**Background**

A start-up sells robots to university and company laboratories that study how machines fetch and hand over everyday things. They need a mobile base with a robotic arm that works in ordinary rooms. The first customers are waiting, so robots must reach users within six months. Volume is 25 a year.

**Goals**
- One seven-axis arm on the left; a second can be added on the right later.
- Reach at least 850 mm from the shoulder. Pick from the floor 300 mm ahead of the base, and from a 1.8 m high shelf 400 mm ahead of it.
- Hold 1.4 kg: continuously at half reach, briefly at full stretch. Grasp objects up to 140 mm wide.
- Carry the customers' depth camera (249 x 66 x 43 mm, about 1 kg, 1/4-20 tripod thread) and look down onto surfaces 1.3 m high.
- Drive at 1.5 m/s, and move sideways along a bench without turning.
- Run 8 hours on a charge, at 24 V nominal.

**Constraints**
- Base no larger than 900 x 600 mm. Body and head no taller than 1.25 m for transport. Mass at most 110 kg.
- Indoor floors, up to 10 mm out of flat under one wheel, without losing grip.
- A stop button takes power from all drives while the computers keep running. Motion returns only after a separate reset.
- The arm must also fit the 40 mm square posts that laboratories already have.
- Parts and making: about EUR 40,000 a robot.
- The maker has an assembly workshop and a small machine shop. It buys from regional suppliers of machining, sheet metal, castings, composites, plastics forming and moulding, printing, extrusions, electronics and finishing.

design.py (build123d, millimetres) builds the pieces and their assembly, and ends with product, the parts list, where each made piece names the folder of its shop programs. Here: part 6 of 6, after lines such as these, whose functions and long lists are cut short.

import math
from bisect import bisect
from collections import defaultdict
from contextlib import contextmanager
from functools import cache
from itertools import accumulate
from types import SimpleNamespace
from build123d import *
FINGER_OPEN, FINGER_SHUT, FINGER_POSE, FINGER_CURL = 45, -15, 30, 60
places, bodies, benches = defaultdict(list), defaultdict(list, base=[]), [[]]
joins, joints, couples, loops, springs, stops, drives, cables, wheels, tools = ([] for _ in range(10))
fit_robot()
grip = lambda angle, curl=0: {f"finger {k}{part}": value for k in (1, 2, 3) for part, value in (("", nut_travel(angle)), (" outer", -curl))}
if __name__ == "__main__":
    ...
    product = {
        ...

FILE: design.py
        # Rails
        #   25.6 V, 50 A main fuse: battery -> power board, and contactor -> bus block, where all returns meet.
        #   Charging socket, 40 A for two hours: by the charge relay and a 50 A fuse of its own to the main fuse. Only a live charger closes that relay, by the first pilot contact, so the empty socket is dead.
        #   25.6 V drive bus, 100 A contactor: five servo drives, 33 A in all at rated power, each by a 15 A fuse and a lead of 2.5 mm2.
        #   25.6 V for arm and head: by a 7.5 A fuse, two relays in series with guided contacts, and a soft start (0.7 A of inrush) on the power board;
        #     a 4 A fuse on each controller board holds its joints to 4 A (100 W) together.
        #     Behind that fuse the flat cables bear 4.5 A, the slip rings 6 A and their plugs 7.5 A. The drivers stand 65 V, the fingers' bridges 50 V.
        #   12 V, 17 A converter: computers 2 x 5.4 A, camera 1.4 A, scanners 2 x 0.35 A, switch 0.35 A, fan 0.2 A, base controller 0.3 A.
        #   3.3 V, 0.1 A: a regulator on each board for its processor, encoders and strain gauges.
        # Drives and inputs
        #   Wheel and lift motors with their encoders and brakes: a servo drive each, by the orange hybrid cable; its brake output lifts the brake.
        #   Servo drives: CAN and quick stop (violet) from the base controller. Limit switches: inputs of the base controller, which also feeds the scanners and passes their Ethernet up the chain.
        #   Battery: its management board reports charge, voltage and temperature on the same CAN, so that the arm is parked before the protection cuts out.
        #   Charger: any plug in the socket bridges the second pilot contact; a relay on the base controller then opens the drives' enable line, and the processor reads it.
        # Joint motors: three half bridges of 5 A on the joint driver board, by the three red leads; its sensor reads the commutation magnet. The joints have no brakes.
        #     Large: 2.9 A rated and 4.6 A peak in the windings, which at full speed is 1.2 and 2.3 A from the rail. Small: 1.1 and 1.5 A, which is 0.35 and 0.55 A from the rail.
        #   Output encoders and strain gauges: the torque board. Slip rings and 20-way flat cables take 24 V and RS-485 from joint to joint.
        #   Finger motors and encoders, 0.3 A: three bridges on the hand board. Arm: 24 V and Ethernet by its two differently coded sockets to the arm controller board.
        #   Head: 24 V and Ethernet to a second controller board on the carriage plate, and a flat cable from there.
        #   Camera: its adapter joins 12 V from the terminal block and USB 3.0 from a computer in one lead, which hangs in a loop behind the head.
        #   Stop button: two channels through the cable chain to the safety relay. It stops the drives at once by their quick-stop inputs, and the base controller halts arm and head;
        #     1 s later the contactor and the arm's two relays drop, and the spring brakes close. Only the reset button starts them again, and only if all three have opened. The computers stay on.
        #   Power button: switches the converter's relay on the power board, through the cable chain. Fan: 12 V from the terminal block.
        "cables": cables,
        "order": benches[0],
        "show": [
            {"move": {"roll": 300, "head pan": 25, "head tilt": -25, **grip(FINGER_OPEN)}, "seconds": 1.4},
            {"move": {"lift": 120, "shoulder bend": 30, "elbow": -45, "wrist bend": 15, "head pan": 10, "head tilt": -10}, "seconds": 1.4},
            {"move": grip(0, 40), "seconds": 0.7},
            {"move": {"lift": 420, "shoulder roll": 35, "arm roll": 25, "elbow": -20, "forearm roll": -45, "wrist bend": -10, "head pan": 35}, "seconds": 1.6},
            {"move": {"hand": 90, "head tilt": -30}, "seconds": 0.9},
        ],
        "spec": {"grams": 86000, "volts": 24, "run_hours": 8},
    }
